Hand-over note after the visit to a builder of server racks and switch cabinets.

They need a keyed swing handle for sheet-steel doors. Its lever lies folded on the door under lock. A key frees it, and a quarter turn then works the cam behind the door. Volume is 50,000 a year.

**Door**
- Upright, powder coated, 2 mm thick; older doors are 1.5 mm.
- One cut-out, 25 x 86 mm, corners R6, and no other holes.
- Cam axis on the cut-out's centreline, 12.75 mm below its upper end.
- Left-hand and right-hand doors, served by one stock item.

**Cam (theirs)**
- 4 mm thick, 8 mm square hole, M6 screw.
- Seats 20 mm behind the door's front face and sweeps a 40 mm radius.

**Room**
- On the face: 40 x 135 mm, at most 12 mm proud when folded, key out.
- Behind the front face: 35 mm, cam screw included.
- Mass under 400 g.

**Use**
- The cam needs 2.5 N m, from no more than 60 N near the lever's end. A jammed drive may see 3.5 N m without damage.
- Once unlocked, the lever must come out by itself and stay out, with 40 mm behind its free end for a gloved hand.
- People pull the lever's end with up to 120 N, folded or raised.
- They put up to 0.4 N m on the key.
- At least 80 different keys. The key may come out only with the lock thrown.

**Environment and service**
- IP65 when mounted.
- Handle bonded to the coated door at 0.1 ohm or less.
- Exchanged in under five minutes with hand tools, cabinet running.

**Maker**
A lock and door-fittings maker. Its casting dies can have at most two side slides, and it has no welding line.

---

**What the brief fixes**

Lengths are measured from the cam axis on the door's front face. The cut-out ends 73.25 mm below that axis. Three load cases govern:
- 60 N sideways on the raised lever, to turn the cam
- 120 N outward on the lever's end, folded or raised
- 3.5 N m against a jammed drive

**1. Put the lock in the lever**

A lock in the dish, below the lever's end, is the obvious alternative. A barrel of 9 mm radius must pass the cut-out, so its axis lies at most 64 mm down and the lever ends at 55 mm. Raised by 40 degrees, that lever reaches 42 mm: 60 N x 42 mm = 2.5 N m, with nothing left for friction.

With the lock inside it, the lever runs on to 90.5 mm. A hand 85 mm down acts at 61 mm and gives 3.7 N m.

**2. Set the lock 60 mm below the shaft**

The cam sweeps 40 mm, and the cover behind the lock reaches 14.5 mm above the lock's axis, so the spacing must exceed 54.5 mm. As the lever lifts, the barrel's rear edge swings out to 69.8 mm from the hinge. The dish's well therefore ends at 70.1 mm, and its wall still has to fit the cut-out. At 60 mm both work, and the cam has 45.5 mm.

**3. Cast the lever in zinc**

The bar is 22.4 mm wide and 5.1 mm thick. With 120 N square to the raised lever, the bending moment beside the ball head is 120 x 74 = 8,900 N mm. Over a section modulus of 84 mm³ that is 106 MPa. The tail, 2.3 mm thick, sees about the same. Zinc alloy yields near 230 MPa. Moist glass-filled polyamide breaks at roughly 110 MPa, so it loses.

**4. Let a spring present the lever**

The lever hinges on a 4 mm pin in the shaft's forked eye. A torsion spring of 0.9 mm wire sits in the fork. Its estimated torque is 79 N mm folded and 40 raised, against 28 from the lever's weight. The heel meets the shaft's collar at 40 degrees. While locked, the same spring holds the tongue against its ledge and takes up the rattle.

**5. Run the shaft straight in the dish**

The 13.94 mm journal turns in a 14 mm bore, on lands whose outer edges are 10.4 mm apart. The overhung 60 N puts about 820 N in total on those edges. At a friction of 0.1 that costs 820 x 0.1 x 7 = 0.6 N m, leaving about 3.1 N m at the cam. An O-ring between the lands is squeezed 20%.

**6. Stop the turn with a separate disc**

A lug cast on the shaft would need two shafts, one for each hand of door. A disc on a 12.1 mm square can be set a quarter further round instead. Its lug, 90 degrees wide, moves between two faces on the boss that stand 180 degrees apart. At 3.5 N m the contact force is about 340 N on some 5.5 mm², or 62 MPa.

**7. Lock with five wafers and a tongue**

- Wafers carry their springs inside the 11.9 mm plug, so the barrel stays 18 mm across.
- Three depths in five places give 99 codes without a two-step jump between neighbours, which would make a flank of about 62 degrees. Leaving out the uncut key, 98 remain.
- Turned off its locked position, the plug has no channel for the wafers to move into, so they hold the key.
- A pull of 120 N at 85 mm puts 120 x 85 / 52 = 196 N on the tongue. It is 2 mm C45 steel and overlaps the ledge by 2.7 mm.
- A sprung shutter closes the keyway when the key is out.

**8. Clamp the door with one bracket**

Snap hooks set for a 2 mm door would leave 0.5 mm of slack on a 1.5 mm door. The door seal's 0.6 mm squeeze would fall to 0.1 mm. Two M4 screws draw a U-shaped bracket up instead, with 0.8 mm of take-up beyond the 2 mm position. At 0.5 N m each screw pulls 0.5 / (0.2 x 0.004) = 625 N. Four pointed teeth cut the paint, and the bond runs through bracket and screws into the dish's uncoated threads.

**9. Seal in three places**

- Foam under the dish, 2 mm thick and squeezed 30%. The dish's rim lands on the door and limits the squeeze.
- The O-ring on the shaft.
- A cover behind the lock, which keeps in any water that passes the cylinder. The bracket presses it on its own foam.

**Making, at 50,000 a year**

- **Dish, lever, shaft, stop disc, plug, shutter:** zinc die castings. They need draft and rounded roots. The plug uses both permitted slides, one for the keyway and one for the screw hole. Bores, journal and threads are cut afterwards.
- **Bracket:** S355 cold-forming strip, pierced after bending because its windows lie close to the bends.
- **Tongue, wafers, key blade:** blanked from strip; the blade's groove and code are milled.
- **Cap:** drawn from 0.25 mm stainless steel.
- **Cover, key head:** moulded in PA6-GF30, the head over the blade.
- **Seals:** die-cut foam.
- **Springs:** coiled from stainless wire.
- **Bought:** hinge pin, O-ring, wave washer, circlip, screws and their washers.

**Assembly**

1. Stick the foam on the dish.
2. Join shaft, lift spring and lever with the pin. Add the O-ring, grease, and push the group in from the front.
3. From behind, fit wave washer, stop disc, circlip and cam screw.
4. Load the plug with springs and wafers, and stake it over their tabs. Add shutter, spring and cap, and roll the cap's rim.
5. Slide the cylinder into the lever. Fit tongue, washer and screw from behind.
6. Add the cover with its foam, then the bracket with its captive screws. Try the key.

**Check against the brief**

- **Face room:** met, 36 x 120.5 mm over the lever's tail.
- **Height folded:** met, 10.5 mm at the cap, and about 11 mm once the spring has drawn the tongue against its ledge.
- **Depth:** met, 29.7 mm with a cam fitted.
- **Mass:** met by estimate, about 325 g.
- **Cut-out and cam:** met. The body is 24.5 x 85.5 mm, the boss 24.6 mm across, the seat 20 mm back.
- **2 mm door:** met, with 0.8 - 0.2 = 0.6 mm of take-up left after the bracket's estimated spring.
- **1.5 mm door:** not yet assured. With the bracket sprung by an estimated 0.2 mm, only about 0.1 mm of take-up is left, and the cover's foam is squeezed 50% instead of 33%. The sheet's tolerance can use up that 0.1 mm, so the dish's screw posts must be shortened before release.
- **Quarter turn, both hands:** met, by resetting the disc after taking off cam screw and circlip.
- **2.5 N m from 60 N:** met by calculation, about 3.1 N m.
- **3.5 N m jammed:** met by calculation. The cam square, hollowed by its thread, sees about 43 MPa in shear.
- **120 N pull:** the plain sections hold. The rounded roots are the tight spot, estimated at 0.9 of yield at 150 N; to be tested.
- **Lever comes out and stays out:** to be tested. Hand room is met at the tail's tip, about 57 mm to the dish. At its root the barrel is in the way and leaves the fingers some 19 mm of tail; if a gloved hand can't hold that, the tail must grow.
- **Key torque:** to be tested. At its deepest cut, taken as 1.3 mm thick throughout because of the groove, the blade sees about 160 MPa in torsion. That needs brass yielding above 160 x 1.73 = 280 MPa, and its temper has yet to be specified.
- **80 keys:** met, 98. A cut one step wrong leaves only about 0.4 mm of wafer to catch.
- **Key held until locked:** met. Nothing returns the plug, so the user must relock by key. If the lock is thrown with the lever raised, the lever will not fold, yet the key comes out; the buyer must be asked whether that will do.
- **IP65 and 0.1 ohm:** to be tested.
- **Exchange in five minutes:** to be tested. The bracket screws are captive; the cam screw is not, and if dropped in a running cabinet it could short live parts. It has to come right out to free the cam, so the fitting instructions call for the door to be swung wide open first, where a dropped screw, cam or bracket falls outside the cabinet.
- **Two slides, no welding:** met.

The bracket screws need a torque driver, since the bracket begins to take a small set at 0.5 N m. As that is their working torque, the point stays open: the bracket must be strengthened, or the torque lowered and the clamping worked out again.

design.py (build123d, millimetres) builds the pieces and their assembly, and ends with product, the parts list, where each made piece names the folder of its shop programs. Its other words: bodies: what moves as one, the first standing still; joins: how the copies of a body hold; joints: a tree, each at 0 in the pose drawn; after: joints that move first; holds_by: the pair that keeps a setting, or hand, or load; flexible: thin and springy; stops: copies that meet at the end of a range; followers: pushed along until they touch; springs: their two ends; order: each copy with the way it comes from, and how far; show: about six seconds of the product at work; stands: false if it is held, hung or bolted down; mounted: what a wall, door or bench holds; comes_out: pulls right out; part_of: the larger machine; yearly: how many are made in a year; spec: the ratings, loads, sizes and flows of such a product; tools: tool points with their payload. Part 1 of 2:

FILE: design.py
"""Keyed swing handle for a 2 mm enclosure door, with a five-wafer cylinder."""
import math

from build123d import *


# Pieces are drawn as seen from the front: X to the right, Y up, Z out of the door's face.
DRAFT = 1  # degrees, on cast and moulded walls
CORE_DRAFT = 2
FINE_DRAFT, KEYWAY_DRAFT = 0.6, 0.5  # on faces that guide
SHUT_DRAFT = 4  # where the halves of a die shut on each other
PLAY = 0.1
CLEAR = 0.3  # between coated castings that pass each other
WALL = 2

# Dish
DISH_L, DISH_W, RIM_H, CORNER_R = 120, 36, 2.4, 1.5
DISH_H, PLATEAU_W = 7, 26.2
SPAN = 60  # shaft to cylinder
MIDDLE = -SPAN / 2
TROUGH_R, TROUGH_Z = 11.8, 3.8
BODY_R, BODY_Z, BODY_END, BODY_CORNER = 12.3, -4.5, 13, 6
BODY_L = 85.5  # enters the door cut-out of 25 x 86 with both coated
TUB_W, TUB_FROM, TUB_UP, TUB_DOWN, TUB_R = 20.4, -13.5, 9.5, 10.1, 8  # room for barrel and tongue
CORED_W, CORED_L, CORED_PITCH = 24, 9.5, 99  # hollows behind the ends
LEDGE_W, LEDGE_Y, LEDGE_R, HOOK_Z, LATCH_GAP = 10, 6.6, 12.4, -12, 0.4  # the tongue locks behind it
LEDGE_RAMP, LEDGE_RISE = 2.5, 0.9  # on which the tongue draws the lever home
BOSS_Z = -16.4
BORE_D, RECESS_R, SOCKET_R, SOCKET_NECK = 14, 9.6, 11.6, 10.5  # inside the boss
POST_D, POST_Z, POST_YS = 9, -7.7, (MIDDLE + 8.5, MIDDLE - 8.5)  # bosses that end short of the bracket, so that its screws clamp the door
POST_THREAD, POST_DRILL, POST_SCREW_L, POST_TAP, POST_DEPTH = 4, 3.3, 10, 8.3, 9.5  # ISO metric M4, tightened to 0.5 N m on a door of 1.5 to 2
RETAINER_D, RETAINER_T = 6.2, 0.5  # washers that keep those screws in the bracket
LOCK_WASHER_T = 0.5
FOAM_T, FOAM_W, SQUEEZE, GASKET = 2, 3, 0.6, (32.8, 116.8, 4)  # width, length and corner of the door seal

# Lever
LEVER_W, LEVER_FLAT, LEVER_L = 22.4, 15.4, 90.5
LEVER_Z, EDGE_Z, SHOULDER_Y, SHOULDER_LEAN = 9.3, 7.7, -1, 0.05
BACK_Z, BALL_BACK_R = 4.2, 9.8
FORK_UP, FORK_DOWN, FORK_R = 9, 7.6, 3  # mouth of the slot for the shaft's eye
BALL_R = LEVER_W / 2
HINGE_Z, PIN_D, PIN_L, EYE_HOLE = 2, 4, 20, 4.1
LIFT, SWING, KEY_TURN = 40, 90, 90
BARREL_R, BARREL_TAIL_R, BARREL_BORE, CHANNEL_R, END_PLAY = 9, 7, 12, 7.5, 0.2
TAIL_ROOT_R, BALL_ROOT_R, BALL_ROOT_AT, ROOT_ARC = 0.5, 1.2, 10.75, 130  # rounds under the bar; the ball's starts that far from the shaft's axis
COIL_R, COIL_WIRE, COIL_PITCH, COIL_TURNS, COIL_LEG, COIL_FREE = 3.25, 0.9, 0.95, 5, 7, 82  # lift spring: 79 N mm folded, 40 raised

# Shaft and stop disc
EYE_W, EYE_GAP, EYE_R, HEEL, HEEL_FROM = 12.2, 6.3, 4.6, 4.5, 2.5  # a forked eye, with the lift spring in its gap
COLLAR_D, COLLAR_Z, SEAT_Z, ROOT_R = 18, HINGE_Z - HEEL, -4, 0.3
JOURNAL_D, DRIVE_AF, SQUARE_PLAY, NECK_D = BORE_D - 0.06, 12.1, 0.15, 12
RING_ID, RING_CORD, RING_Z, GROOVE_D, GROOVE_W = 11, 1.5, -9.8, 11.6, 2
WAVE_OD, WAVE_ID, WAVE_T, WAVE_H, HUB_Z = 18.6, 15.3, 0.25, 1, -16
BORE_END = HUB_Z + WAVE_H
DISC_T, LUG_FROM, LUG_ARC = 1.8, -109, 90
LUG_R, LUG_Z = 10.8, -14.3  # the lug stands higher inside the boss
CAM_Z, CAM_AF, CAM_SQUARE_L = -20, 8, 3.7  # seat for the trade's 4 mm cam with an 8 mm square hole, short so that the screw clamps the cam
CAM_THREAD, CAM_DRILL, CAM_SCREW_L, CAM_TAP, CAM_DEPTH = 6, 5, 12, 13.6, 15.6  # ISO metric M6
DISC_Z, SHAFT_END = CAM_Z + DISC_T, CAM_Z - CAM_SQUARE_L
CLIP_T, CLIP_GROOVE, CLIP_B, CLIP_EAR, CLIP_EAR_W, CLIP_GAP, CLIP_HOLE = 1, 11.5, 1.8, 3.3, 3.4, 3.3, 1.7  # circlip DIN 471 12 x 1
CLIP_ROOM_R, EAR_ROOM_R, EAR_ROOM_W, EAR_TURN = 8, 9.5, 12.6, LUG_FROM + LUG_ARC / 2 + 90  # its recess in the disc, with the ears behind the lug

# Bracket and cover
BRACKET_W, BRACKET_L, BRACKET_T, BRACKET_Z, BEND_R = 32, 101, 2, -11, 1
BRACKET_BOW, LAND_Z, WAIST_Z, TOOTH_Z, TOOTH_PITCH, FLANGE_END_R = 0.7, -2.6, -3.5, -1.9, 57, 1.5  # as on a 2 mm door, with the teeth 0.1 deep in it
WEB_Z, WEB_W = BRACKET_Z + BRACKET_T, BRACKET_W - 2 * (BRACKET_T + BEND_R)
COVER_Z, COVER_UP, COVER_DOWN, COVER_R, COVER_ARCH, COVER_WALL = -22.5, 11.6, 11.3, 7.5, 14.5, 1.5
SEAL_W, SEAL_L, SEAL_Y, SEAL_T, SEAL_SIDE, SEAL_END = 2 * BODY_R, 29.2, 1.5, 3, 2.2, 3  # the cover's seal, as wide as the land on the dish
FLANGE_Z, LIP_T, LIP_Z = BODY_Z - 2, 1.2, -3.2

# Cylinder
CAP_D, CAP_Z = 15, 10.5
CAP_EDGE = 0.6
CAP_T, CAP_LIP = 0.25, 0.7
SLOT_W, SLOT_UP, SLOT_DOWN, HOLLOW_R, HOLLOW_DEPTH = 2.4, 4.9, 6.2, 4.7, 1.2
FACE_Z, HEAD_R, HEAD_Z = CAP_Z - CAP_T, CAP_D / 2 - CAP_T, 7
INDEX_W, INDEX_H = 2, 0.5  # notch in the plug's head, which keeps the cap's slot in line with the keyway
PLUG_D, STEP_Z, TAIL_D, TONGUE_Z, TAIL_AF = BARREL_BORE - PLAY, -8.3, 9, -16, 5
TAIL_THREAD, TAIL_DRILL, TAIL_SCREW_L, TAIL_TAP, TAIL_DEPTH = 3, 2.5, 5, 5.1, 6.1  # ISO metric M3
TONGUE_T, TONGUE_W, TONGUE_L, TONGUE_HUB = 2, 6.4, 9.4, 5.3
TAIL_END = TONGUE_Z - TONGUE_T + 2 * PLAY
SHUTTER_W, SHUTTER_L, SHUTTER_T, SHUTTER_TRAVEL, SHUTTER_SEAT = 2.8, 11.8, 1.5, 2.25, -6.6  # under the cap
SHUTTER_X, SHUTTER_Y = -0.25, SHUTTER_L / 2 - SLOT_DOWN - PLAY
SHUTTER_RAMP, SHUTTER_LAND = 35, 0.2  # degrees off the key's way; steeper than the bevel in the hollow, so that a straight push opens it
POCKET_Z = FACE_Z - SHUTTER_T - PLAY  # floor of the shutter's pocket, on which the key's shoulder stops
WAFER_T, WAFER_W, WAFER_L, WAFER_PLAY, RISE = 0.8, 4.8, 11.8, 0.18, 1.2
TAB_X, TAB_Y, TAB_H = 4, 1.2, 1.2
STAKE_X, STAKE_W, STAKE_T = 3.3, 1.2, 0.5  # lugs over the wafers' tabs
SPRING_D, SPRING_WIRE, SPRING_X, SPRING_SEAT = 1.5, 0.15, 3.3, -3.2
WAFER_SPRING_L, SHUTTER_SPRING_L = TAB_Y + RISE - SPRING_SEAT, SHUTTER_X - SHUTTER_W / 2 - SHUTTER_SEAT

# Key, drawn flat: X along the blade from its shoulder
BLADE_L, BLADE_H, BLADE_T, NECK_L, NECK_H = 21.2, 6.7, 2, 3.6, 9.4
CODE, CUT_STEP, CUT_FIRST, CUT_PITCH, CUT_FLAT = (1, 2, 1, 0, 0), 0.75, 6.3, 2.2, 1.4
DROP = max(CODE) * CUT_STEP  # of a wafer below the plug, as the uncut blade passes
CUT_XS = [CUT_FIRST + i * CUT_PITCH for i in range(len(CODE))]
WAFER_ZS = [POCKET_Z - x for x in CUT_XS]
SPRING_SEATS = [Pos((-1) ** i * SPRING_X, SPRING_SEAT, z) * Rot(-90, 0, 0) for i, z in enumerate(WAFER_ZS)]  # left and right in turn
TIP_RAMP = 40  # degrees; it draws the wafers down
NOSE_Y, NOSE_T, NOSE_BEVEL = BLADE_H / 8, 0.5, 30  # the tip's far side is bevelled to meet the shutter's ramp
WARD_Y, WARD_R, WARD_DEPTH, WARD_FROM = 0.6, 0.75, 0.7, -2.6
BOW_W, BOW_R, BOW_T, BORDER = 22.8, 12.3, 4.8, 1
BOW_X = -NECK_L - BOW_W / 2
BOW_HOLES = [(BOW_X + 2, y) for y in (-5.2, 5.2)]
RING_SLOT_W, RING_SLOT_L, RING_SLOT_X = 4.8, 9, BOW_X - 6
PIT, PIT_PITCH, PIT_DEPTH, FIELD_DEPTH = 0.85, 1.8, 0.3, 0.15
KEY_TRAVEL = 32

# Cam screw
HEX_AF, HEX_H, RIB_H, SCREW_FLANGE_R, SCREW_FLANGE_H, SCREW_SLOT_W, SCREW_SLOT_DEPTH = 10, 4, 0.3, 7, 1.7, 1.6, 1.8


def level(z, y=0):
    """The sketch plane parallel to the door at height z, with its origin y above the axis."""
    return Plane((0, y, z))


def turned(profile, y=0, start=0, arc=360):
    """The solid that (radius, z) points sweep about an axis square to the door."""
    with BuildPart() as body:
        with BuildSketch(Plane.XZ):
            Polygon(*profile, align=None)
        revolve(axis=Axis.Z, revolution_arc=arc)
    return Pos(0, y) * Rot(0, 0, start) * body.part


def peg(d, z0, z1, draft=0, y=0):
    """A round of diameter d at z0 that narrows toward z1."""
    return turned([(0, z0), (d / 2, z0), (d / 2 - abs(z1 - z0) * math.tan(math.radians(draft)), z1), (0, z1)], y)


def rounds(builder, radius):
    return builder.edges().filter_by(GeomType.CIRCLE).filter_by(lambda edge: math.isclose(edge.radius, radius))


def stop_rim(start, arc, z0, z1, inner, outer):
    """A drafted ring sector that stands on z0."""
    return turned([(inner, z0), (outer, z0), (outer - PLAY, z1), (inner + PLAY, z1)], start=start, arc=arc)


def lock_opening():
    """The way of barrel and tongue through the dish, down to the ledge's hook."""
    with BuildPart() as opening:
        with BuildSketch(level(BODY_Z + WALL + 1, -SPAN + (TUB_UP - TUB_DOWN) / 2)):
            RectangleRounded(TUB_W - 0.3, TUB_UP + TUB_DOWN - 0.3, TUB_R - 0.15)
        extrude(amount=HOOK_Z - BODY_Z - WALL - 1, taper=FINE_DRAFT)
    return opening.part


def ledge_profile():
    """The ledge as seen along the handle: a ramp at its tip, and leaning sides, along which the die's halves shut."""
    half, tip, lean = LEDGE_W / 2, TONGUE_Z + LATCH_GAP, math.tan(math.radians(SHUT_DRAFT))
    root = half + (BODY_Z - tip) * lean
    with BuildPart() as profile:
        with BuildSketch(Plane.XZ.offset(SPAN)):
            Polygon((-root, BODY_Z), (-half, tip), (half - LEDGE_RAMP, tip), (half + LEDGE_RISE * lean, tip + LEDGE_RISE), (root, BODY_Z), align=None)
        extrude(amount=-BODY_END)
    return profile.part


def dish_casting():
    with BuildPart() as plate:
        with BuildSketch(level(0, MIDDLE)):
            RectangleRounded(DISH_W, DISH_L, CORNER_R)
        extrude(amount=RIM_H, taper=DRAFT)
        with BuildSketch(level(DISH_H, MIDDLE)) as plateau:
            RectangleRounded(PLATEAU_W, SPAN + PLATEAU_W, PLATEAU_W / 2 - PLAY)
        loft([plate.faces().sort_by(Axis.Z)[-1], plateau.sketch.face()], ruled=True)  # flat facets, blended by cones
    with BuildPart() as hollows:  # cored ends
        with BuildSketch(level(0, MIDDLE)):
            with GridLocations(0, CORED_PITCH, 1, 2):
                RectangleRounded(CORED_W, CORED_L, WALL)
        extrude(amount=DISH_H, taper=CORE_DRAFT)
        add(Pos(0, 0, -WALL) * plate.part, mode=Mode.INTERSECT)
    with BuildPart() as ledge:
        with BuildSketch(level(BODY_Z, -SPAN)):
            Circle(LEDGE_R)
            with Locations((0, LEDGE_Y)):
                Rectangle(2 * LEDGE_R, LEDGE_R, align=(Align.CENTER, Align.MIN), mode=Mode.INTERSECT)
        extrude(amount=TONGUE_Z - BODY_Z, taper=FINE_DRAFT)
        add(ledge_profile(), mode=Mode.INTERSECT)
    with BuildPart() as dish:
        add(plate.part)
        add(hollows.part, mode=Mode.SUBTRACT)
        with BuildSketch(level(0, MIDDLE)):  # gasket groove
            add(gasket_outline(*GASKET, room=PLAY))
        extrude(amount=FOAM_T - SQUEEZE, mode=Mode.SUBTRACT)
        with BuildSketch(level(0, BODY_L / 2 - SPAN - BODY_END)):  # rear body
            RectangleRounded(2 * BODY_R - PLAY, BODY_L, BODY_CORNER)
        extrude(amount=BODY_Z, taper=DRAFT)
        add(peg(2 * BODY_R, 0, BOSS_Z, FINE_DRAFT))
        add(stop_rim(LUG_FROM + LUG_ARC + SWING, 360 - LUG_ARC - SWING, BOSS_Z, DISC_Z + CLEAR, RECESS_R, BODY_R - 0.2))
        add(ledge.part)
        with BuildSketch(level(DISH_H, MIDDLE)):  # trough
            SlotCenterToCenter(SPAN, 2 * TROUGH_R, rotation=90)
        extrude(amount=TROUGH_Z - DISH_H, taper=CORE_DRAFT, mode=Mode.SUBTRACT)
        with BuildSketch(level(TROUGH_Z, (TUB_FROM - SPAN - TUB_DOWN) / 2)):  # tub under the lever
            RectangleRounded(TUB_W, TUB_FROM + SPAN + TUB_DOWN, TUB_R)
        extrude(amount=BODY_Z + WALL - TROUGH_Z, taper=DRAFT, mode=Mode.SUBTRACT)
        fillet(dish.edges(Select.LAST).group_by(Axis.Z)[0], 0.6)
        add(lock_opening(), mode=Mode.SUBTRACT)
        with BuildSketch(Plane.XZ):  # socket for the lever's ball and the shaft's collar
            with BuildLine():
                ball = RadiusArc((SOCKET_R - 0.05, HINGE_Z - 0.5), (SOCKET_NECK, COLLAR_Z - 0.3), SOCKET_R)
                Polyline(ball @ 1, (COLLAR_D / 2 + 0.4, SEAT_Z), (0, SEAT_Z), (0, TROUGH_Z), (SOCKET_R, TROUGH_Z), ball @ 0)
            make_face()
        revolve(axis=Axis.Z, mode=Mode.SUBTRACT)
        add(peg(BORE_D - 0.4, SEAT_Z, BORE_END, DRAFT), mode=Mode.SUBTRACT)
        add(peg(BORE_D + 0.7, SEAT_Z, SEAT_Z - 1.2, 30), mode=Mode.SUBTRACT)  # lead-in for the O-ring
        add(peg(2 * RECESS_R, BOSS_Z, BORE_END, CORE_DRAFT), mode=Mode.SUBTRACT)
        add(stop_rim(LUG_FROM, LUG_ARC + SWING, BOSS_Z, LUG_Z + CLEAR, RECESS_R - CLEAR - PLAY, LUG_R + CLEAR), mode=Mode.SUBTRACT)  # the lug's track
        for y in POST_YS:
            add(peg(POST_D, BODY_Z, POST_Z, CORE_DRAFT, y))
            add(peg(POST_D, BODY_Z + WALL, TROUGH_Z, CORE_DRAFT, y))
            add(peg(POST_DRILL - 0.3, POST_Z, POST_Z + POST_TAP, CORE_DRAFT, y), mode=Mode.SUBTRACT)
        fillet(rounds(dish, POST_D / 2), 0.5)
    return dish.part


def tapped_hole(thread, drill, z, thread_depth, depth):
    """A blind hole from the back at z, with the drill's point."""
    return turned([(0, z), (thread / 2, z), (thread / 2, z + thread_depth), (drill / 2, z + thread_depth), (drill / 2, z + depth), (0, z + depth + 0.3 * drill)])


def make_dish():
    with BuildPart() as dish:
        add(dish_casting())
        add(peg(BORE_D, SEAT_Z, BOSS_Z), mode=Mode.SUBTRACT)
        with Locations([(0, y) for y in POST_YS]):
            add(tapped_hole(POST_THREAD, POST_DRILL, POST_Z, POST_TAP, POST_DEPTH), mode=Mode.SUBTRACT)
    return dish.part


def gasket_outline(width, length, radius, band=FOAM_W, room=0):
    with BuildSketch() as ring:
        RectangleRounded(width + 2 * room, length + 2 * room, radius + room)
        offset(amount=-band - 2 * room, mode=Mode.SUBTRACT)
    return ring.sketch


def make_dish_gasket():  # closed-cell foam
    with BuildPart() as gasket:
        extrude(gasket_outline(*GASKET), amount=FOAM_T)
    return gasket.part


def make_cover_gasket():  # drawn free; the bracket squeezes it by a third
    with BuildPart() as gasket:
        with BuildSketch():
            RectangleRounded(SEAL_W, SEAL_L, BODY_CORNER)
            RectangleRounded(SEAL_W - 2 * SEAL_SIDE, SEAL_L - 2 * SEAL_END, BODY_CORNER - 1, mode=Mode.SUBTRACT)
        extrude(amount=SEAL_T)
    return gasket.part


def heel(along):
    """(y, z) on the lever's heel, which lies on the shaft's collar at full lift."""
    return Vector(0, HINGE_Z) + Vector(along, -HEEL).rotate(Axis.Z, LIFT)


def fork_outline(width, length):
    """The slot for the shaft's eye; its lower corners follow the ball and leave a wall."""
    with BuildSketch() as outline:
        Rectangle(width, length)
        fillet(outline.vertices().group_by(Axis.Y)[0], FORK_R)
        fillet(outline.vertices().group_by(Axis.Y)[-1], 0.5)
    return outline.sketch


def lever_casting():
    back, end, seat = COLLAR_Z + CLEAR, TONGUE_Z + END_PLAY, HEAD_Z - 0.7
    with BuildPart() as lever:
        with BuildSketch(level(DISH_H, BALL_R - LEVER_L / 2)):  # bar, thin at its tail
            SlotOverall(LEVER_L + 2 * BALL_R, LEVER_W, rotation=90)
        extrude(amount=LEVER_Z - DISH_H, taper=CORE_DRAFT)
        with BuildSketch(level(DISH_H, MIDDLE + BALL_R / 2)):  # the part that lies in the trough
            SlotCenterToCenter(SPAN + BALL_R, LEVER_W, rotation=90)
        extrude(amount=BACK_Z - DISH_H, taper=DRAFT)
        split(bisect_by=Plane((0, SHOULDER_Y, DISH_H), z_dir=(0, -1, -SHOULDER_LEAN)))
        with BuildSketch(Plane.XZ):  # ball head, drafted behind its parting
            with BuildLine():
                ball = RadiusArc((0, HINGE_Z + BALL_R), (math.sqrt(BALL_R**2 - (BACK_Z - HINGE_Z) ** 2), BACK_Z), BALL_R)
                Polyline(ball @ 1, (BALL_BACK_R, back), (0, back), ball @ 0)
            make_face()
        revolve(axis=Axis.Z)
        with BuildSketch(Plane.XZ):  # flat face between two chamfers
            with Locations((0, EDGE_Z)):
                Polygon((-BALL_R, 0), (-LEVER_FLAT / 2, LEVER_Z - EDGE_Z), (LEVER_FLAT / 2, LEVER_Z - EDGE_Z), (BALL_R, 0), (BALL_R, BALL_R), (-BALL_R, BALL_R), align=None)
        extrude(amount=DISH_L, both=True, mode=Mode.SUBTRACT)
        with BuildSketch(Plane.YZ):  # heel
            Polygon((0, back), (0, SEAT_Z), (BALL_R, SEAT_Z), heel(BALL_R), heel(HEEL_FROM), align=None)
        extrude(amount=LEVER_W, both=True, mode=Mode.SUBTRACT)
        for y, z, r, root in ((-SPAN, DISH_H, BALL_R, TAIL_ROOT_R), (0, BACK_Z, BALL_ROOT_AT, BALL_ROOT_R)):
            with BuildSketch(Pos(0, y, z) * Rot(0, 0, -90 - ROOT_ARC / 2) * Rot(90, 0, 0)):  # rounds at the roots of tail and ball
                with Locations((r - PLAY, 0)):
                    Rectangle(root + PLAY, root, align=(Align.MIN, Align.MAX))
                with Locations((r + root, -root)):
                    Circle(root, mode=Mode.SUBTRACT)
            revolve(axis=Axis((0, y, 0), (0, 0, 1)), revolution_arc=ROOT_ARC)
        with BuildSketch(level(COLLAR_Z, (FORK_UP - FORK_DOWN) / 2)):  # slot for the shaft's eye
            add(fork_outline(EYE_W + 0.6, FORK_UP + FORK_DOWN))
        with BuildSketch(level(DISH_H, -1)):
            add(fork_outline(EYE_W + 0.2, 2 * EYE_R + 2.8))
        loft(mode=Mode.SUBTRACT)
        add(turned([(0, BACK_Z), (BARREL_R, BACK_Z), (BARREL_R - 0.3, STEP_Z - 1.4), (BARREL_TAIL_R, HOOK_Z + 0.5), (BARREL_TAIL_R - 0.1, end), (0, end)], -SPAN))  # barrel
        fillet(rounds(lever, BARREL_R), 0.5)
        with BuildSketch(Plane.YZ.shift_origin((0, LEDGE_Y - CLEAR - PLAY - SPAN, 0))):  # flat that clears the ledge
            Polygon((-PLAY, end), (BARREL_R, end), (BARREL_R, HOOK_Z + 0.5), (0, HOOK_Z + 0.5), align=None)
        extrude(amount=BARREL_R, both=True, mode=Mode.SUBTRACT)
        with BuildSketch(level(end, -SPAN)):  # rim that stops the tongue both ways
            Circle(BARREL_TAIL_R - 0.1)
            Circle(TONGUE_HUB + CLEAR, mode=Mode.SUBTRACT)
            with Locations((-TONGUE_W / 2, -TONGUE_W / 2)):
                Rectangle(LEVER_W, LEVER_W, align=Align.MIN, mode=Mode.SUBTRACT)
        extrude(amount=-TONGUE_T)
        add(peg(CAP_D + 0.4, LEVER_Z, seat, CORE_DRAFT, -SPAN), mode=Mode.SUBTRACT)
        add(peg(BARREL_BORE - 0.3, HEAD_Z, STEP_Z - PLAY, DRAFT, -SPAN), mode=Mode.SUBTRACT)
        add(peg(TAIL_D + 0.4, STEP_Z, end, FINE_DRAFT, -SPAN), mode=Mode.SUBTRACT)
        with BuildSketch(level(seat, (RISE - DROP) / 2 - SPAN)):  # wafer channels above and below
            Circle(CHANNEL_R)
            Rectangle(WAFER_W + 0.5, LEVER_W, mode=Mode.INTERSECT)
        extrude(amount=STEP_Z - PLAY - seat, taper=FINE_DRAFT, mode=Mode.SUBTRACT)
    return lever.part


def make_lever():
    with BuildPart() as lever:
        add(lever_casting())
        add(peg(BARREL_BORE, HEAD_Z, STEP_Z - PLAY, y=-SPAN), mode=Mode.SUBTRACT)
        with Locations(Plane.YZ.shift_origin((0, 0, HINGE_Z))):
            Cylinder(PIN_D / 2, 2 * LEVER_W, mode=Mode.SUBTRACT)
    return lever.part

def drive_square(across, corners, z0, z1):
    """The square that keys the stop disc, with its corners cut round."""
    with BuildPart() as square:
        with BuildSketch(level(z0)):
            Rectangle(across, across)
            Circle(corners / 2, mode=Mode.INTERSECT)
        extrude(amount=z1 - z0, taper=DRAFT)
    return square.part


def shaft_blank():
    """Forked eye, collar, neck and cam square, which stay as cast."""
    with BuildPart() as shaft:
        with BuildSketch(Plane.YZ.shift_origin((0, 0, HINGE_Z))):
            Circle(EYE_R)
            Polygon((-EYE_R, 0), (-EYE_R - 0.3, -HEEL), (EYE_R + 0.3, -HEEL), (EYE_R, 0), align=None)
        extrude(amount=EYE_W, both=True)
        with BuildSketch(level(COLLAR_Z)):
            with GridLocations((EYE_W + EYE_GAP) / 2, 0, 2, 1):
                Rectangle((EYE_W - EYE_GAP) / 2, COLLAR_D)
        extrude(amount=HEEL + EYE_R + 1, taper=DRAFT, mode=Mode.INTERSECT)
        add(peg(COLLAR_D, SEAT_Z, COLLAR_Z, DRAFT))
        fillet(shaft.edges().filter_by(GeomType.LINE).filter_by_position(Axis.Z, COLLAR_Z - PLAY, COLLAR_Z + PLAY), ROOT_R)
        add(peg(NECK_D, DISC_Z + PLAY, CAM_Z, DRAFT))
        with BuildSketch(level(CAM_Z)):  # 8 mm cam square
            RectangleRounded(CAM_AF - 0.05, CAM_AF - 0.05, 0.6)
        extrude(amount=-CAM_SQUARE_L, taper=FINE_DRAFT)
        fillet(shaft.edges(Select.LAST).group_by(Axis.Z)[-1].filter_by(lambda edge: edge.length < CAM_AF), ROOT_R)
    return shaft.part


def shaft_core():
    return peg(CAM_DRILL - 0.3, SHAFT_END, SEAT_Z - 2.5, DRAFT)


def make_shaft():
    r, end, neck = JOURNAL_D / 2, HUB_Z + PLAY, DISC_Z + PLAY
    front, back = RING_Z + GROOVE_W / 2, RING_Z - GROOVE_W / 2
    with BuildPart() as shaft:
        add(shaft_blank())
        add(turned([(0, SEAT_Z), (r, SEAT_Z), (r, front), (GROOVE_D / 2, front), (GROOVE_D / 2, back), (r, back), (r, end), (0, end)]))
        add(drive_square(DRIVE_AF, JOURNAL_D, end, neck))
        add(turned([(CLIP_GROOVE / 2, neck), (r, neck), (r, DISC_Z - CLIP_T), (CLIP_GROOVE / 2, DISC_Z - CLIP_T)]), mode=Mode.SUBTRACT)
        add(shaft_core(), mode=Mode.SUBTRACT)
        add(tapped_hole(CAM_THREAD, CAM_DRILL, SHAFT_END, CAM_TAP, CAM_DEPTH), mode=Mode.SUBTRACT)
        with Locations(Plane.YZ.shift_origin((0, 0, HINGE_Z))):
            Cylinder(EYE_HOLE / 2, COLLAR_D, mode=Mode.SUBTRACT)
    return shaft.part


def make_stop_disc():
    with BuildPart() as disc:
        add(peg(2 * BODY_R, DISC_Z, CAM_Z, DRAFT))
        add(stop_rim(LUG_FROM, LUG_ARC, DISC_Z, BOSS_Z - CLEAR, CLIP_ROOM_R, BODY_R))
        add(stop_rim(LUG_FROM, LUG_ARC, BOSS_Z - CLEAR, HUB_Z, CLIP_ROOM_R, LUG_R))
        add(stop_rim(LUG_FROM, LUG_ARC, HUB_Z, LUG_Z, RECESS_R - PLAY, LUG_R - PLAY))  # beside the wave washer
        add(peg(WAVE_OD + 0.2, DISC_Z, HUB_Z, CORE_DRAFT))  # hub, on which the wave washer bears
        add(drive_square(DRIVE_AF + SQUARE_PLAY, BORE_D + CLEAR, HUB_Z, DISC_Z), mode=Mode.SUBTRACT)
        with BuildSketch(level(CAM_Z)):  # recess in which the circlip can be spread
            Circle(EAR_ROOM_R)
            Rectangle(EAR_ROOM_W, EAR_ROOM_R + 1, rotation=EAR_TURN, align=(Align.CENTER, Align.MAX), mode=Mode.INTERSECT)
            Circle(CLIP_ROOM_R)
        extrude(amount=DISC_T, taper=CORE_DRAFT, mode=Mode.SUBTRACT)
    return disc.part


def leg_angle(reach):
    """How far a leg of the lift spring splays to touch a face that lies reach from the hinge."""
    return math.degrees(math.asin((reach - COIL_WIRE / 2) / math.hypot(COIL_LEG, COIL_R)) - math.atan2(COIL_R, COIL_LEG))


FOOT_ANGLE, ARM_ANGLE = leg_angle(HEEL), leg_angle(DISH_H - HINGE_Z)  # on the shaft's collar, and under the lever
COIL_WRAP = 360 * COIL_TURNS + 180 - FOOT_ANGLE - ARM_ANGLE
COIL_W = COIL_PITCH * COIL_WRAP / 360
FOOT_TIP = Vector(-COIL_LEG, -COIL_R, -COIL_W / 2).rotate(Axis.Z, FOOT_ANGLE)
ARM_TIP = Vector(-COIL_LEG, COIL_R, COIL_W / 2).rotate(Axis.Z, -ARM_ANGLE)


def make_lift_spring():
    with BuildPart() as spring:
        Cylinder(COIL_R + COIL_WIRE / 2, COIL_W + COIL_WIRE)
        Hole(COIL_R - COIL_WIRE / 2)
        for tip, angle in ((FOOT_TIP, FOOT_ANGLE), (ARM_TIP, -ARM_ANGLE)):
            with BuildSketch(Plane(tip, z_dir=Vector(1, 0, 0).rotate(Axis.Z, angle))):
                Circle(COIL_WIRE / 2 - 0.01)
            extrude(amount=COIL_LEG)
    return spring.part


def cover_outline(grow=0):
    """A box with an arch that clears the ledge."""
    with BuildSketch() as outline:
        Circle(COVER_ARCH)
        Rectangle(2 * BODY_R - 4, COVER_ARCH + 1, align=(Align.CENTER, Align.MIN), mode=Mode.INTERSECT)
        with Locations((0, (COVER_UP - COVER_DOWN) / 2)):
            Rectangle(2 * BODY_R, COVER_UP + COVER_DOWN)
        fillet(outline.vertices().group_by(Axis.Y)[0], COVER_R)
        fillet(outline.vertices().filter_by_position(Axis.Y, COVER_UP - PLAY, COVER_UP + PLAY), 2)
        if grow:
            offset(amount=grow)
    return outline.sketch


def make_cover():
    rim = PLAY + LIP_T
    with BuildPart() as cover:
        with BuildSketch(level(FLANGE_Z, SEAL_Y - rim / 2)):  # flange, clamped under the bracket
            RectangleRounded(SEAL_W + 2 * rim, SEAL_L + rim, BODY_CORNER + rim)
        extrude(amount=WEB_Z - FLANGE_Z, taper=CORE_DRAFT)
        fillet(cover.faces().sort_by(Axis.Z)[0].edges(), 0.6)
        with BuildSketch(level(FLANGE_Z)):  # lip that holds the seal and fits round the dish's body
            with Locations((0, SEAL_Y)):
                add(gasket_outline(SEAL_W + 2 * rim, SEAL_L + 2 * rim, BODY_CORNER + rim, LIP_T))
            with Locations((0, SEAL_Y + SEAL_L / 2 - BODY_CORNER - rim)):
                Rectangle(DISH_W, SEAL_L, align=(Align.CENTER, Align.MIN), mode=Mode.SUBTRACT)
        extrude(amount=LIP_Z - FLANGE_Z, taper=DRAFT)
        with BuildSketch(level(WEB_Z)):
            add(cover_outline())
        extrude(amount=COVER_Z - WEB_Z, taper=FINE_DRAFT)
        fillet(cover.faces().sort_by(Axis.Z)[0].edges(), 1)
        with BuildSketch(level(FLANGE_Z)):  # the side walls reach in under the whole seal
            add(cover_outline(-COVER_WALL))
            Rectangle(SEAL_W - 2 * SEAL_SIDE + 2 * PLAY, 2 * SEAL_L, mode=Mode.INTERSECT)
        extrude(amount=COVER_Z + COVER_WALL - FLANGE_Z, taper=FINE_DRAFT, mode=Mode.SUBTRACT)
        fillet(cover.edges(Select.LAST).group_by(Axis.Z)[0], 0.3)
    return cover.part


def flange_edge():
    """(y, z) along a flange's edge from the bottom up: land, tooth, waist, tooth, land."""
    low, high = MIDDLE - TOOTH_PITCH / 2, MIDDLE + TOOTH_PITCH / 2
    short, long = TOOTH_Z - LAND_Z, TOOTH_Z - WAIST_Z
    return [(MIDDLE - BRACKET_L / 2, LAND_Z), (low - short, LAND_Z), (low, TOOTH_Z), (low + long, WAIST_Z),
            (high - long, WAIST_Z), (high, TOOTH_Z), (high + short, LAND_Z), (MIDDLE + BRACKET_L / 2, LAND_Z)]


def bracket_holes():
    with BuildSketch() as holes:
        Circle(BODY_R + 0.15)
        with Locations((0, -SPAN)):
            add(cover_outline(0.15))
        with Locations([(0, y) for y in POST_YS]):
            Circle(4.5 / 2)
    return holes.sketch


def web_bows():
    with BuildSketch(level(0, MIDDLE)) as bows:
        with BuildLine():
            bow = SagittaArc((-WEB_W / 2, BRACKET_L / 2), (WEB_W / 2, BRACKET_L / 2), BRACKET_BOW)
            Line(bow @ 1, bow @ 0)
        make_face()
        mirror(about=Plane.XZ)
    return bows.sketch


def make_bracket():
    edge = flange_edge()
    with BuildPart() as bracket:
        with BuildSketch(Plane.YZ) as side:
            Polygon((edge[0][0], BRACKET_Z), (edge[-1][0], BRACKET_Z), *edge[::-1], align=None)
            fillet([v for v in side.vertices() if abs(v.X - MIDDLE) > BRACKET_L / 2 - PLAY and v.Y > WEB_Z], FLANGE_END_R)
        extrude(amount=BRACKET_W / 2, both=True)
        fillet(bracket.edges().filter_by(Axis.Y).group_by(Axis.Z)[0], BEND_R + BRACKET_T)
        with BuildSketch(Plane.XZ.shift_origin((0, 0, WEB_Z))):
            RectangleRounded(BRACKET_W - 2 * BRACKET_T, BRACKET_W, BEND_R, align=(Align.CENTER, Align.MIN))
        extrude(amount=DISH_L, both=True, mode=Mode.SUBTRACT)
        extrude(Pos(0, 0, BRACKET_Z) * web_bows(), amount=BRACKET_T, dir=(0, 0, 1))
        extrude(Pos(0, 0, BRACKET_Z) * bracket_holes(), amount=BRACKET_T + BEND_R, mode=Mode.SUBTRACT)
    return bracket.part


def hollow(sink=0):
    """The cap's hollow, as a ball that runs out across the slot; sink moves it behind the sheet."""
    radius = (HOLLOW_R**2 + HOLLOW_DEPTH**2) / (2 * HOLLOW_DEPTH)
    with BuildPart() as ball:
        with Locations((0, 0, CAP_Z - HOLLOW_DEPTH + radius)):
            Sphere(radius + sink, rotation=(90, 0, 0))
        slope = Plane((-SLOT_W / 2 + 0.2, 0, CAP_Z), z_dir=(0.6, 0, 1))
        split(bisect_by=slope.offset(-sink))
    return ball.part


def tail_core():
    return peg(TAIL_DRILL - 0.2, TAIL_END, TAIL_END + 3.5, CORE_DRAFT)


def index_notch():
    with BuildPart() as notch:
        with BuildSketch(Plane.XZ.offset(-HEAD_R)):
            with Locations((0, HEAD_Z)):
                Rectangle(INDEX_W, 2 * INDEX_H)
        extrude(amount=CAP_LIP, taper=CORE_DRAFT)
    return notch.part


def plug_casting():
    with BuildPart() as plug:
        add(turned([(0, FACE_Z), (HEAD_R - 0.4, FACE_Z), (HEAD_R, FACE_Z - 0.4), (HEAD_R, HEAD_Z + 0.05), (PLUG_D / 2, HEAD_Z), (PLUG_D / 2, STEP_Z + 0.05),
                    (TAIL_D / 2, STEP_Z), (TAIL_D / 2, TONGUE_Z), (0, TONGUE_Z)]))
        with BuildSketch(level(TONGUE_Z)):
            RectangleRounded(TAIL_AF - SQUARE_PLAY, TAIL_AF - SQUARE_PLAY, 0.8)
        extrude(amount=TAIL_END - TONGUE_Z, taper=DRAFT)
        add(plug_front_core(), mode=Mode.SUBTRACT)
        add(tail_core(), mode=Mode.SUBTRACT)
        add(index_notch(), mode=Mode.SUBTRACT)
        for side in (1, -1):
            with BuildSketch(Plane.XZ.offset(-SPRING_SEAT)):  # wafer slots, drafted from the springs' seats, where the die's halves meet
                with Locations([(0, z) for z in WAFER_ZS]):
                    Rectangle(WAFER_W + WAFER_PLAY, WAFER_T + WAFER_PLAY)
            extrude(amount=side * PLUG_D, taper=-FINE_DRAFT, mode=Mode.SUBTRACT)
            with BuildSketch(Plane.XZ.offset(side * PLUG_D / 2)):  # window for the key's tip, which keeps the keyway's core short
                with Locations((0, POCKET_Z - BLADE_L - 0.3)):
                    Rectangle(BLADE_T + 0.45, STEP_Z - POCKET_Z + BLADE_L + 0.7, align=(Align.CENTER, Align.MIN))
            extrude(amount=-side * PLUG_D / 2, taper=FINE_DRAFT, mode=Mode.SUBTRACT)
        with Locations(SPRING_SEATS):  # spring pockets
            add(peg(SPRING_D + 0.6, PLUG_D / 2 - SPRING_SEAT, 0, DRAFT), mode=Mode.SUBTRACT)
    return plug.part


def plug_front_core():
    """Keyway with its ward, and the room of shutter, spring and the cap's hollow."""
    far = SHUTTER_X - SHUTTER_W / 2 - SHUTTER_TRAVEL
    with BuildPart() as core:
        with BuildSketch(level(FACE_Z)):
            Rectangle(BLADE_T + 0.5, BLADE_H + 0.45)
            with Locations((BLADE_T / 2 + PLAY, WARD_Y)):
                Rectangle(0.6, 0.4, mode=Mode.SUBTRACT)
        extrude(amount=STEP_Z - FACE_Z, taper=KEYWAY_DRAFT)
        with BuildSketch(level(FACE_Z, SHUTTER_Y)):
            with Locations((SHUTTER_X - SHUTTER_TRAVEL / 2, 0)):
                Rectangle(SHUTTER_W + SHUTTER_TRAVEL, SHUTTER_L + 2 * PLAY)
            with Locations((far, 0)):
                Rectangle(1.6, HEAD_R, align=(Align.MIN, Align.MAX))
            with Locations((SHUTTER_SEAT, NOSE_Y - SHUTTER_Y)):
                Rectangle(SHUTTER_SPRING_L, SPRING_D + 2 * PLAY, align=(Align.MIN, Align.CENTER))
        extrude(amount=POCKET_Z - FACE_Z)
        add(peg(2 * HOLLOW_R + 0.8, FACE_Z, FACE_Z - HOLLOW_DEPTH - PLAY, 65))
    return core.part


def plug_blank():
    with BuildPart() as plug:
        add(plug_casting())
        add(tapped_hole(TAIL_THREAD, TAIL_DRILL, TAIL_END, TAIL_TAP, TAIL_DEPTH), mode=Mode.SUBTRACT)
    return plug.part


def make_plug():
    """Once the wafers are in, a lug is staked over each spring pocket and keeps wafer and spring there."""
    with BuildPart() as plug:
        add(plug_blank())
        with Locations([Pos(0, TAB_Y + TAB_H + RISE, z) * Rot(0, 180 * i, 0) * Pos(STAKE_X) for i, z in enumerate(WAFER_ZS)]):
            Box(TAB_X - STAKE_X + 0.3, STAKE_T, STAKE_W, align=(Align.MIN, Align.MIN, Align.CENTER))
    return plug.part


def cap_form(sink, end):
    """The solid under the cap's outside, or with sink = CAP_T under its inside, down to end."""
    with BuildPart() as form:
        add(peg(CAP_D - 2 * sink, CAP_Z - sink, end))
        fillet(form.edges().group_by(Axis.Z)[-1], CAP_EDGE - sink)
        add(hollow(sink), mode=Mode.SUBTRACT)
    return form.part


def cap_cup(end):
    with BuildPart() as cup:
        add(cap_form(0, end))
        add(cap_form(CAP_T, end), mode=Mode.SUBTRACT)
        with BuildSketch(level(CAP_Z, (SLOT_UP - SLOT_DOWN) / 2)):
            RectangleRounded(SLOT_W, SLOT_UP + SLOT_DOWN, 0.15)
        extrude(amount=-2 * HOLLOW_DEPTH, mode=Mode.SUBTRACT)
    return cup.part


def make_cap():
    with BuildPart() as cap:
        add(cap_cup(HEAD_Z))
        add(turned([(CAP_D / 2, HEAD_Z), (CAP_D / 2 - CAP_LIP, HEAD_Z), (CAP_D / 2 - CAP_LIP, HEAD_Z - CAP_T), (HEAD_R, HEAD_Z - CAP_T)]))  # rolled behind the plug's head
        add(index_notch() & turned([(CAP_D / 2 - CAP_LIP, HEAD_Z), (CAP_D / 2, HEAD_Z), (CAP_D / 2, FACE_Z), (CAP_D / 2 - CAP_LIP, FACE_Z)]))  # and into its notch
    return cap.part


def make_shutter():
    """Slides left as the key's bevelled tip comes down its ramp."""
    with BuildPart() as shutter:
        with BuildSketch() as outline:
            Rectangle(SHUTTER_W, SHUTTER_L)
            fillet(outline.vertices().group_by(Axis.X)[0], 0.75)
            fillet(outline.vertices().group_by(Axis.X)[-1], 0.3)
        extrude(amount=SHUTTER_T, taper=DRAFT)
        split(bisect_by=Plane((SHUTTER_W / 2, 0, SHUTTER_LAND), z_dir=Vector(-1, 0, 0).rotate(Axis.Y, -SHUTTER_RAMP)))
    return shutter.part


def make_wafer(cut):
    with BuildPart() as wafer:
        with BuildSketch() as outline:
            Circle(WAFER_L / 2)
            Rectangle(WAFER_W, 2 * WAFER_L, mode=Mode.INTERSECT)
            with Locations((0, TAB_Y)):  # the spring pushes on this tab
                Rectangle(TAB_X, TAB_H, align=Align.MIN)
            fillet(outline.vertices(), 0.2)
            with Locations((0, cut * CUT_STEP - BLADE_H / 2)):  # the key's cut bears on the window's sill
                RectangleRounded(BLADE_T + 0.3, BLADE_H + 0.15 + DROP - cut * CUT_STEP, 0.15, align=(Align.CENTER, Align.MIN), mode=Mode.SUBTRACT)
        extrude(amount=WAFER_T / 2, both=True)
    return wafer.part


def make_spring(length):
    with BuildPart() as spring:
        with BuildSketch():
            Circle(SPRING_D / 2)
            Circle(SPRING_D / 2 - SPRING_WIRE, mode=Mode.SUBTRACT)
        extrude(amount=length)
    return spring.part


def make_tongue():
    with BuildPart() as tongue:
        with BuildSketch() as outline:
            Rectangle(TONGUE_W, TONGUE_L, align=(Align.CENTER, Align.MIN))
            Circle(TONGUE_HUB)
            fillet(outline.vertices().group_by(Axis.Y)[-2], 0.5)
            fillet(outline.vertices().group_by(Axis.Y)[-1], 3)
            RectangleRounded(TAIL_AF, TAIL_AF, 0.6, mode=Mode.SUBTRACT)
        extrude(amount=TONGUE_T)
    return tongue.part


def bitting():
    """(x, y) along the blade's cut edge; the flanks of the cuts stand near 45 degrees."""
    low = -BLADE_H / 2
    flats = [(x + side * CUT_FLAT / 2, low + cut * CUT_STEP) for x, cut in zip(CUT_XS, CODE) for side in (-1, 1) if cut]
    return [(flats[0][0] - CUT_STEP, low), *flats, (flats[-1][0] + CUT_STEP, low)]


def key_outline():
    top = BLADE_H / 2
    with BuildSketch() as outline:
        with Locations((BOW_X, 0)):  # bow, with holes that key the head
            Circle(BOW_W / 2 - 1.2)
        with Locations(BOW_HOLES):
            Circle(1.5, mode=Mode.SUBTRACT)
        with Locations((RING_SLOT_X - 2, 0)):
            RectangleRounded(RING_SLOT_W + 6.4, RING_SLOT_L + 2.4, 3, mode=Mode.SUBTRACT)
        fillet(outline.vertices().group_by(Axis.X)[0], 0.8)
        RectangleRounded(NECK_L + 4, NECK_H, 0.6, align=(Align.MAX, Align.CENTER))
        Polygon((0, -top), (BLADE_L - top / math.tan(math.radians(TIP_RAMP)), -top), (BLADE_L, 0), (BLADE_L, top / 2), (BLADE_L - top / 2, top), (0, top), align=None)
    return outline.sketch


def make_key_blade():
    ward_z = BLADE_T / 2 - WARD_DEPTH + WARD_R
    with BuildPart() as blade:
        with BuildSketch():
            add(key_outline())
            Polygon(*bitting()[::-1], align=None, mode=Mode.SUBTRACT)
        extrude(amount=BLADE_T / 2, both=True)
        with BuildSketch(Plane((WARD_FROM + BLADE_L, WARD_Y, ward_z), x_dir=(1, 0, 0), z_dir=(0, -1, 0))):  # groove
            SlotCenterToCenter(2 * BLADE_L, 2 * WARD_R)
            split(bisect_by=Plane.XZ, keep=Keep.BOTTOM)
        revolve(axis=Axis((0, WARD_Y, ward_z), (1, 0, 0)), mode=Mode.SUBTRACT)
        split(bisect_by=Plane((BLADE_L, 0, BLADE_T / 2 - NOSE_T), z_dir=Vector(0, 0, 1).rotate(Axis.Y, -NOSE_BEVEL)))
    return blade.part


def head_outline(inset):
    with BuildSketch() as outline:
        Circle(BOW_R - inset)
        Rectangle(BOW_W - 2 * inset, BOW_W - 2 * inset, mode=Mode.INTERSECT)
        fillet(outline.vertices(), 1.5)
    return outline.sketch

def make_key_head():
    inner = BOW_W / 2 - BORDER - PIT / 2
    steps = [i * PIT_PITCH / 2 for i in range(-11, 12)]
    pits = [(x, y) for i, x in enumerate(steps) for j, y in enumerate(steps) if (i + j) % 2 == 0
            and max(abs(x), abs(y)) < inner and math.hypot(x, y) < BOW_R - BORDER - PIT * 0.75
            and (abs(BOW_X + x - RING_SLOT_X) > (RING_SLOT_W + PIT) / 2 + PLAY or abs(y) > (RING_SLOT_L + PIT) / 2 + PLAY)]
    with BuildPart() as pit:
        with BuildSketch():
            Rectangle(PIT, PIT)
        extrude(amount=-PIT_DEPTH, taper=30)
    with BuildPart() as head:
        with BuildSketch(Plane((BOW_X, 0, 0))):
            add(head_outline(0))
        extrude(amount=BOW_T / 2, taper=3)
        fillet(head.edges().group_by(Axis.Z)[-1], 0.4)
        with BuildSketch(Plane((BOW_X, 0, BOW_T / 2))):  # sunk field inside a smooth border
            add(head_outline(BORDER))
        extrude(amount=-FIELD_DEPTH, mode=Mode.SUBTRACT)
        with BuildSketch(Plane((RING_SLOT_X, 0, BOW_T / 2))):
            RectangleRounded(RING_SLOT_W, RING_SLOT_L, 2)
        extrude(amount=-BOW_T / 2, taper=3, mode=Mode.SUBTRACT)
        with Locations([(BOW_X + x, y, BOW_T / 2 - FIELD_DEPTH) for x, y in pits]):  # grip
            add(pit.part, mode=Mode.SUBTRACT)
        mirror(about=Plane.XY)
        extrude(key_outline(), amount=BLADE_T / 2, both=True, mode=Mode.SUBTRACT)
    return head.part


# Bought parts
def make_cam_screw():
    with BuildPart() as screw:
        add(peg(CAM_THREAD, 0, -CAM_SCREW_L))
        chamfer(screw.edges().group_by(Axis.Z)[0], 0.6)
        r, top = SCREW_FLANGE_R, SCREW_FLANGE_H
        add(turned([(0, 0), (r - 1.8, 0), (r - 1.8, RIB_H), (r, RIB_H), (r, top - 0.4), (r - 1.2, top), (0, top)]))
        with PolarLocations(r - 1, 24):  # locking ribs
            Box(1.8, 0.7, RIB_H, align=(Align.CENTER, Align.CENTER, Align.MIN))
        with BuildSketch(level(top)):
            RegularPolygon(HEX_AF / 2, 6, major_radius=False)
        extrude(amount=HEX_H)
        with Locations((0, 0, top + HEX_H)):
            Box(SCREW_SLOT_W, 2 * r, 2 * SCREW_SLOT_DEPTH, mode=Mode.SUBTRACT)
    return screw.part


def make_pan_screw(d, length, head_d, head_h):
    with BuildPart() as screw:
        add(peg(head_d, 0, head_h))
        fillet(screw.edges().group_by(Axis.Z)[-1], head_h / 2)
        add(peg(d, 0, -length))
        chamfer(screw.edges().group_by(Axis.Z)[0], 0.12 * d)
        with Locations((0, 0, head_h)):
            for turn in (0, 90):
                Box(d, d / 4, head_h, rotation=(0, 0, turn), mode=Mode.SUBTRACT)
    return screw.part


def make_button_screw(d, length, head_d, head_h, key):
    with BuildPart() as screw:
        add(turned([(0, 0), (head_d / 2, 0), (head_d / 2, 0.15 * head_h), (0.4 * head_d, 0.7 * head_h), (0.25 * head_d, head_h), (0, head_h)]))
        add(peg(d, 0, -length))
        chamfer(screw.edges().group_by(Axis.Z)[0], 0.12 * d)
        with BuildSketch(level(head_h)):
            RegularPolygon(key / 2, 6, major_radius=False)
        extrude(amount=-0.6 * head_h, mode=Mode.SUBTRACT)
    return screw.part


def make_circlip():
    inner, across = CLIP_GROOVE / 2, (CLIP_GAP + CLIP_EAR_W) / 2
    down = math.sqrt((inner + CLIP_EAR - CLIP_HOLE) ** 2 - across**2)
    with BuildPart() as clip:
        with BuildSketch() as flat:
            with Locations((0, 0.2 * CLIP_B)):
                Circle(inner + 0.8 * CLIP_B)
            with Locations((-across, -0.6 * inner), (across, -0.6 * inner)):
                Rectangle(CLIP_EAR_W, inner + CLIP_EAR, align=(Align.CENTER, Align.MAX))
            Circle(inner + CLIP_EAR, mode=Mode.INTERSECT)
            Circle(inner, mode=Mode.SUBTRACT)
            Rectangle(CLIP_GAP, inner + 2 * CLIP_EAR, align=(Align.CENTER, Align.MAX), mode=Mode.SUBTRACT)
            fillet(flat.vertices(), 0.15 * CLIP_B)
            with Locations((-across, -down), (across, -down)):
                Circle(CLIP_HOLE / 2, mode=Mode.SUBTRACT)
        extrude(amount=CLIP_T)
    return clip.part


def make_washer(bore, outside, thickness):
    with BuildPart() as washer:
        add(peg(outside, 0, thickness))
        Hole(bore / 2)
    return washer.part


def make_hinge_pin():
    with BuildPart() as pin:
        add(peg(PIN_D, 0, PIN_L))
        chamfer(pin.edges().filter_by(GeomType.CIRCLE), 0.4)
    return pin.part


def make_o_ring():
    with BuildPart() as ring:
        Torus((RING_ID + RING_CORD) / 2, RING_CORD / 2)
    return ring.part


def make_wave_washer():
    wave, turns = (WAVE_H - WAVE_T) / 2, [math.radians(a) for a in range(0, 360, 10)]
    rims = [Edge.make_spline([(d / 2 * math.cos(a), d / 2 * math.sin(a), wave + wave * math.cos(3 * a)) for a in turns], periodic=True) for d in (WAVE_ID, WAVE_OD)]
    with BuildPart() as washer:
        extrude(Face.make_surface_from_curves(*rims), amount=WAVE_T, dir=(0, 0, 1))
    return washer.part


DOOR = Location(Plane((0, 0, LEVER_L), x_dir=(0, -1, 0), z_dir=(-1, 0, 0)))
LOCK = DOOR * Pos(0, -SPAN)
KEY = LOCK * Pos(0, 0, POCKET_Z + KEY_TRAVEL) * Rot(0, 90, 0)
FROM_BEHIND = Rot(180, 0, 0)
WAFER_PLACES = [LOCK * Pos(0, RISE, z) * Rot(0, 180 * i, 0) for i, z in enumerate(WAFER_ZS)]
COIL = DOOR * Pos(0, 0, HINGE_Z) * Plane.YZ.location
SPRING_PLACES = [LOCK * seat for seat in SPRING_SEATS]
SHUTTER_SPRING_PLACE = LOCK * Pos(SHUTTER_SEAT, NOSE_Y, FACE_Z - (SHUTTER_T + PLAY) / 2) * Rot(0, 90, 0)

if __name__ == "__main__":
    wafer_spring, bracket_screw = make_spring(WAFER_SPRING_L), make_pan_screw(POST_THREAD, POST_SCREW_L, 8, 3.1)
    assembly = Compound(children=[
        DOOR * make_dish(),  # Dish-1
        DOOR * Pos(0, MIDDLE, -SQUEEZE) * make_dish_gasket(),  # Dish gasket-1
        LOCK * Pos(0, SEAL_Y, FLANGE_Z) * make_cover_gasket(),  # Cover gasket-1
        LOCK * make_cover(),  # Cover-1
        DOOR * make_bracket(),  # Bracket-1
        *[DOOR * Pos(0, y, BRACKET_Z) * FROM_BEHIND * make_washer(4.3, 8, LOCK_WASHER_T) for y in POST_YS],  # Lock washer
        *[DOOR * Pos(0, y, BRACKET_Z - LOCK_WASHER_T) * FROM_BEHIND * bracket_screw for y in POST_YS],  # Bracket screw
        *[DOOR * Pos(0, y, WEB_Z) * make_washer(POST_THREAD, RETAINER_D, RETAINER_T) for y in POST_YS],  # Retaining washer
        DOOR * make_shaft(),  # Shaft-1
        DOOR * Pos(0, 0, RING_Z) * make_o_ring(),  # O-ring-1
        DOOR * Pos(0, 0, HUB_Z) * make_wave_washer(),  # Wave washer-1
        DOOR * make_stop_disc(),  # Stop disc-1
        DOOR * Pos(0, 0, DISC_Z - CLIP_T) * Rot(0, 0, EAR_TURN) * make_circlip(),  # Circlip-1
        DOOR * Pos(0, 0, SHAFT_END) * FROM_BEHIND * make_cam_screw(),  # Cam screw-1
        DOOR * make_lever(),  # Lever-1
        DOOR * Pos(-PIN_L / 2, 0, HINGE_Z) * Rot(0, 90, 0) * make_hinge_pin(),  # Hinge pin-1
        COIL * make_lift_spring(),  # Lift spring-1
        LOCK * make_plug(),  # Plug-1
        LOCK * make_cap(),  # Cap-1
        LOCK * Pos(SHUTTER_X, SHUTTER_Y, POCKET_Z + PLAY / 2) * make_shutter(),  # Shutter-1
        SHUTTER_SPRING_PLACE * make_spring(SHUTTER_SPRING_L),  # Shutter spring-1
        *[place * make_wafer(0) for place, cut in zip(WAFER_PLACES, CODE) if cut == 0],  # Wafer A
        *[place * make_wafer(1) for place, cut in zip(WAFER_PLACES, CODE) if cut == 1],  # Wafer B
        *[place * make_wafer(2) for place, cut in zip(WAFER_PLACES, CODE) if cut == 2],  # Wafer C
        *[place * wafer_spring for place in SPRING_PLACES],  # Wafer spring
        LOCK * Pos(0, 0, TONGUE_Z - TONGUE_T) * make_tongue(),  # Tongue-1
        LOCK * Pos(0, 0, TONGUE_Z - TONGUE_T) * FROM_BEHIND * make_washer(3.2, 7, 0.5),  # Tongue washer-1
        LOCK * Pos(0, 0, TONGUE_Z - TONGUE_T - 0.5) * FROM_BEHIND * make_button_screw(TAIL_THREAD, TAIL_SCREW_L, 5.7, 1.65, 2),  # Tongue screw-1
        KEY * make_key_blade(),  # Key blade-1
        KEY * make_key_head(),  # Key head-1
    ])


def spot(place, x=0, y=0, z=0):
    """A piece's point in the product's frame."""
    return [round(v, 3) for v in (place * Pos(x, y, z)).position]


def made(folder, material, finish, **more):
    return {"folder": folder, "material": material, "finish": finish, **more}


def thread(d, pitch, z0, z1, y=0, male=False):
    return {"male": male, "d": d, "pitch": pitch, "from": [0, y, z0], "to": [0, y, z1]}


IN, OUT, UP, LEFT = [1, 0, 0], [-1, 0, 0], [0, 0, 1], [0, 1, 0]
WAFERS = [f"Wafer {'ABC'[cut]}-{CODE[:i + 1].count(cut)}" for i, cut in enumerate(CODE)]
WAFER_BODIES = [f"wafer {i + 1}" for i in range(len(CODE))]
WAFER_SPRINGS = [f"Wafer spring-{i + 1}" for i in range(len(CODE))]
BRACKET_SCREWS = ["Bracket screw-1", "Bracket screw-2"]
KEY_IN = {"key": KEY_TRAVEL}
UNLOCKED = {**KEY_IN, "plug": KEY_TURN}
POWDER = "#3c3c3f paint"

product = {
    "name": "Keyed swing handle",
    "yearly": 50000,
    "part_of": "enclosure door",
    "stands": False,
    "mounted": ["Dish-1"],
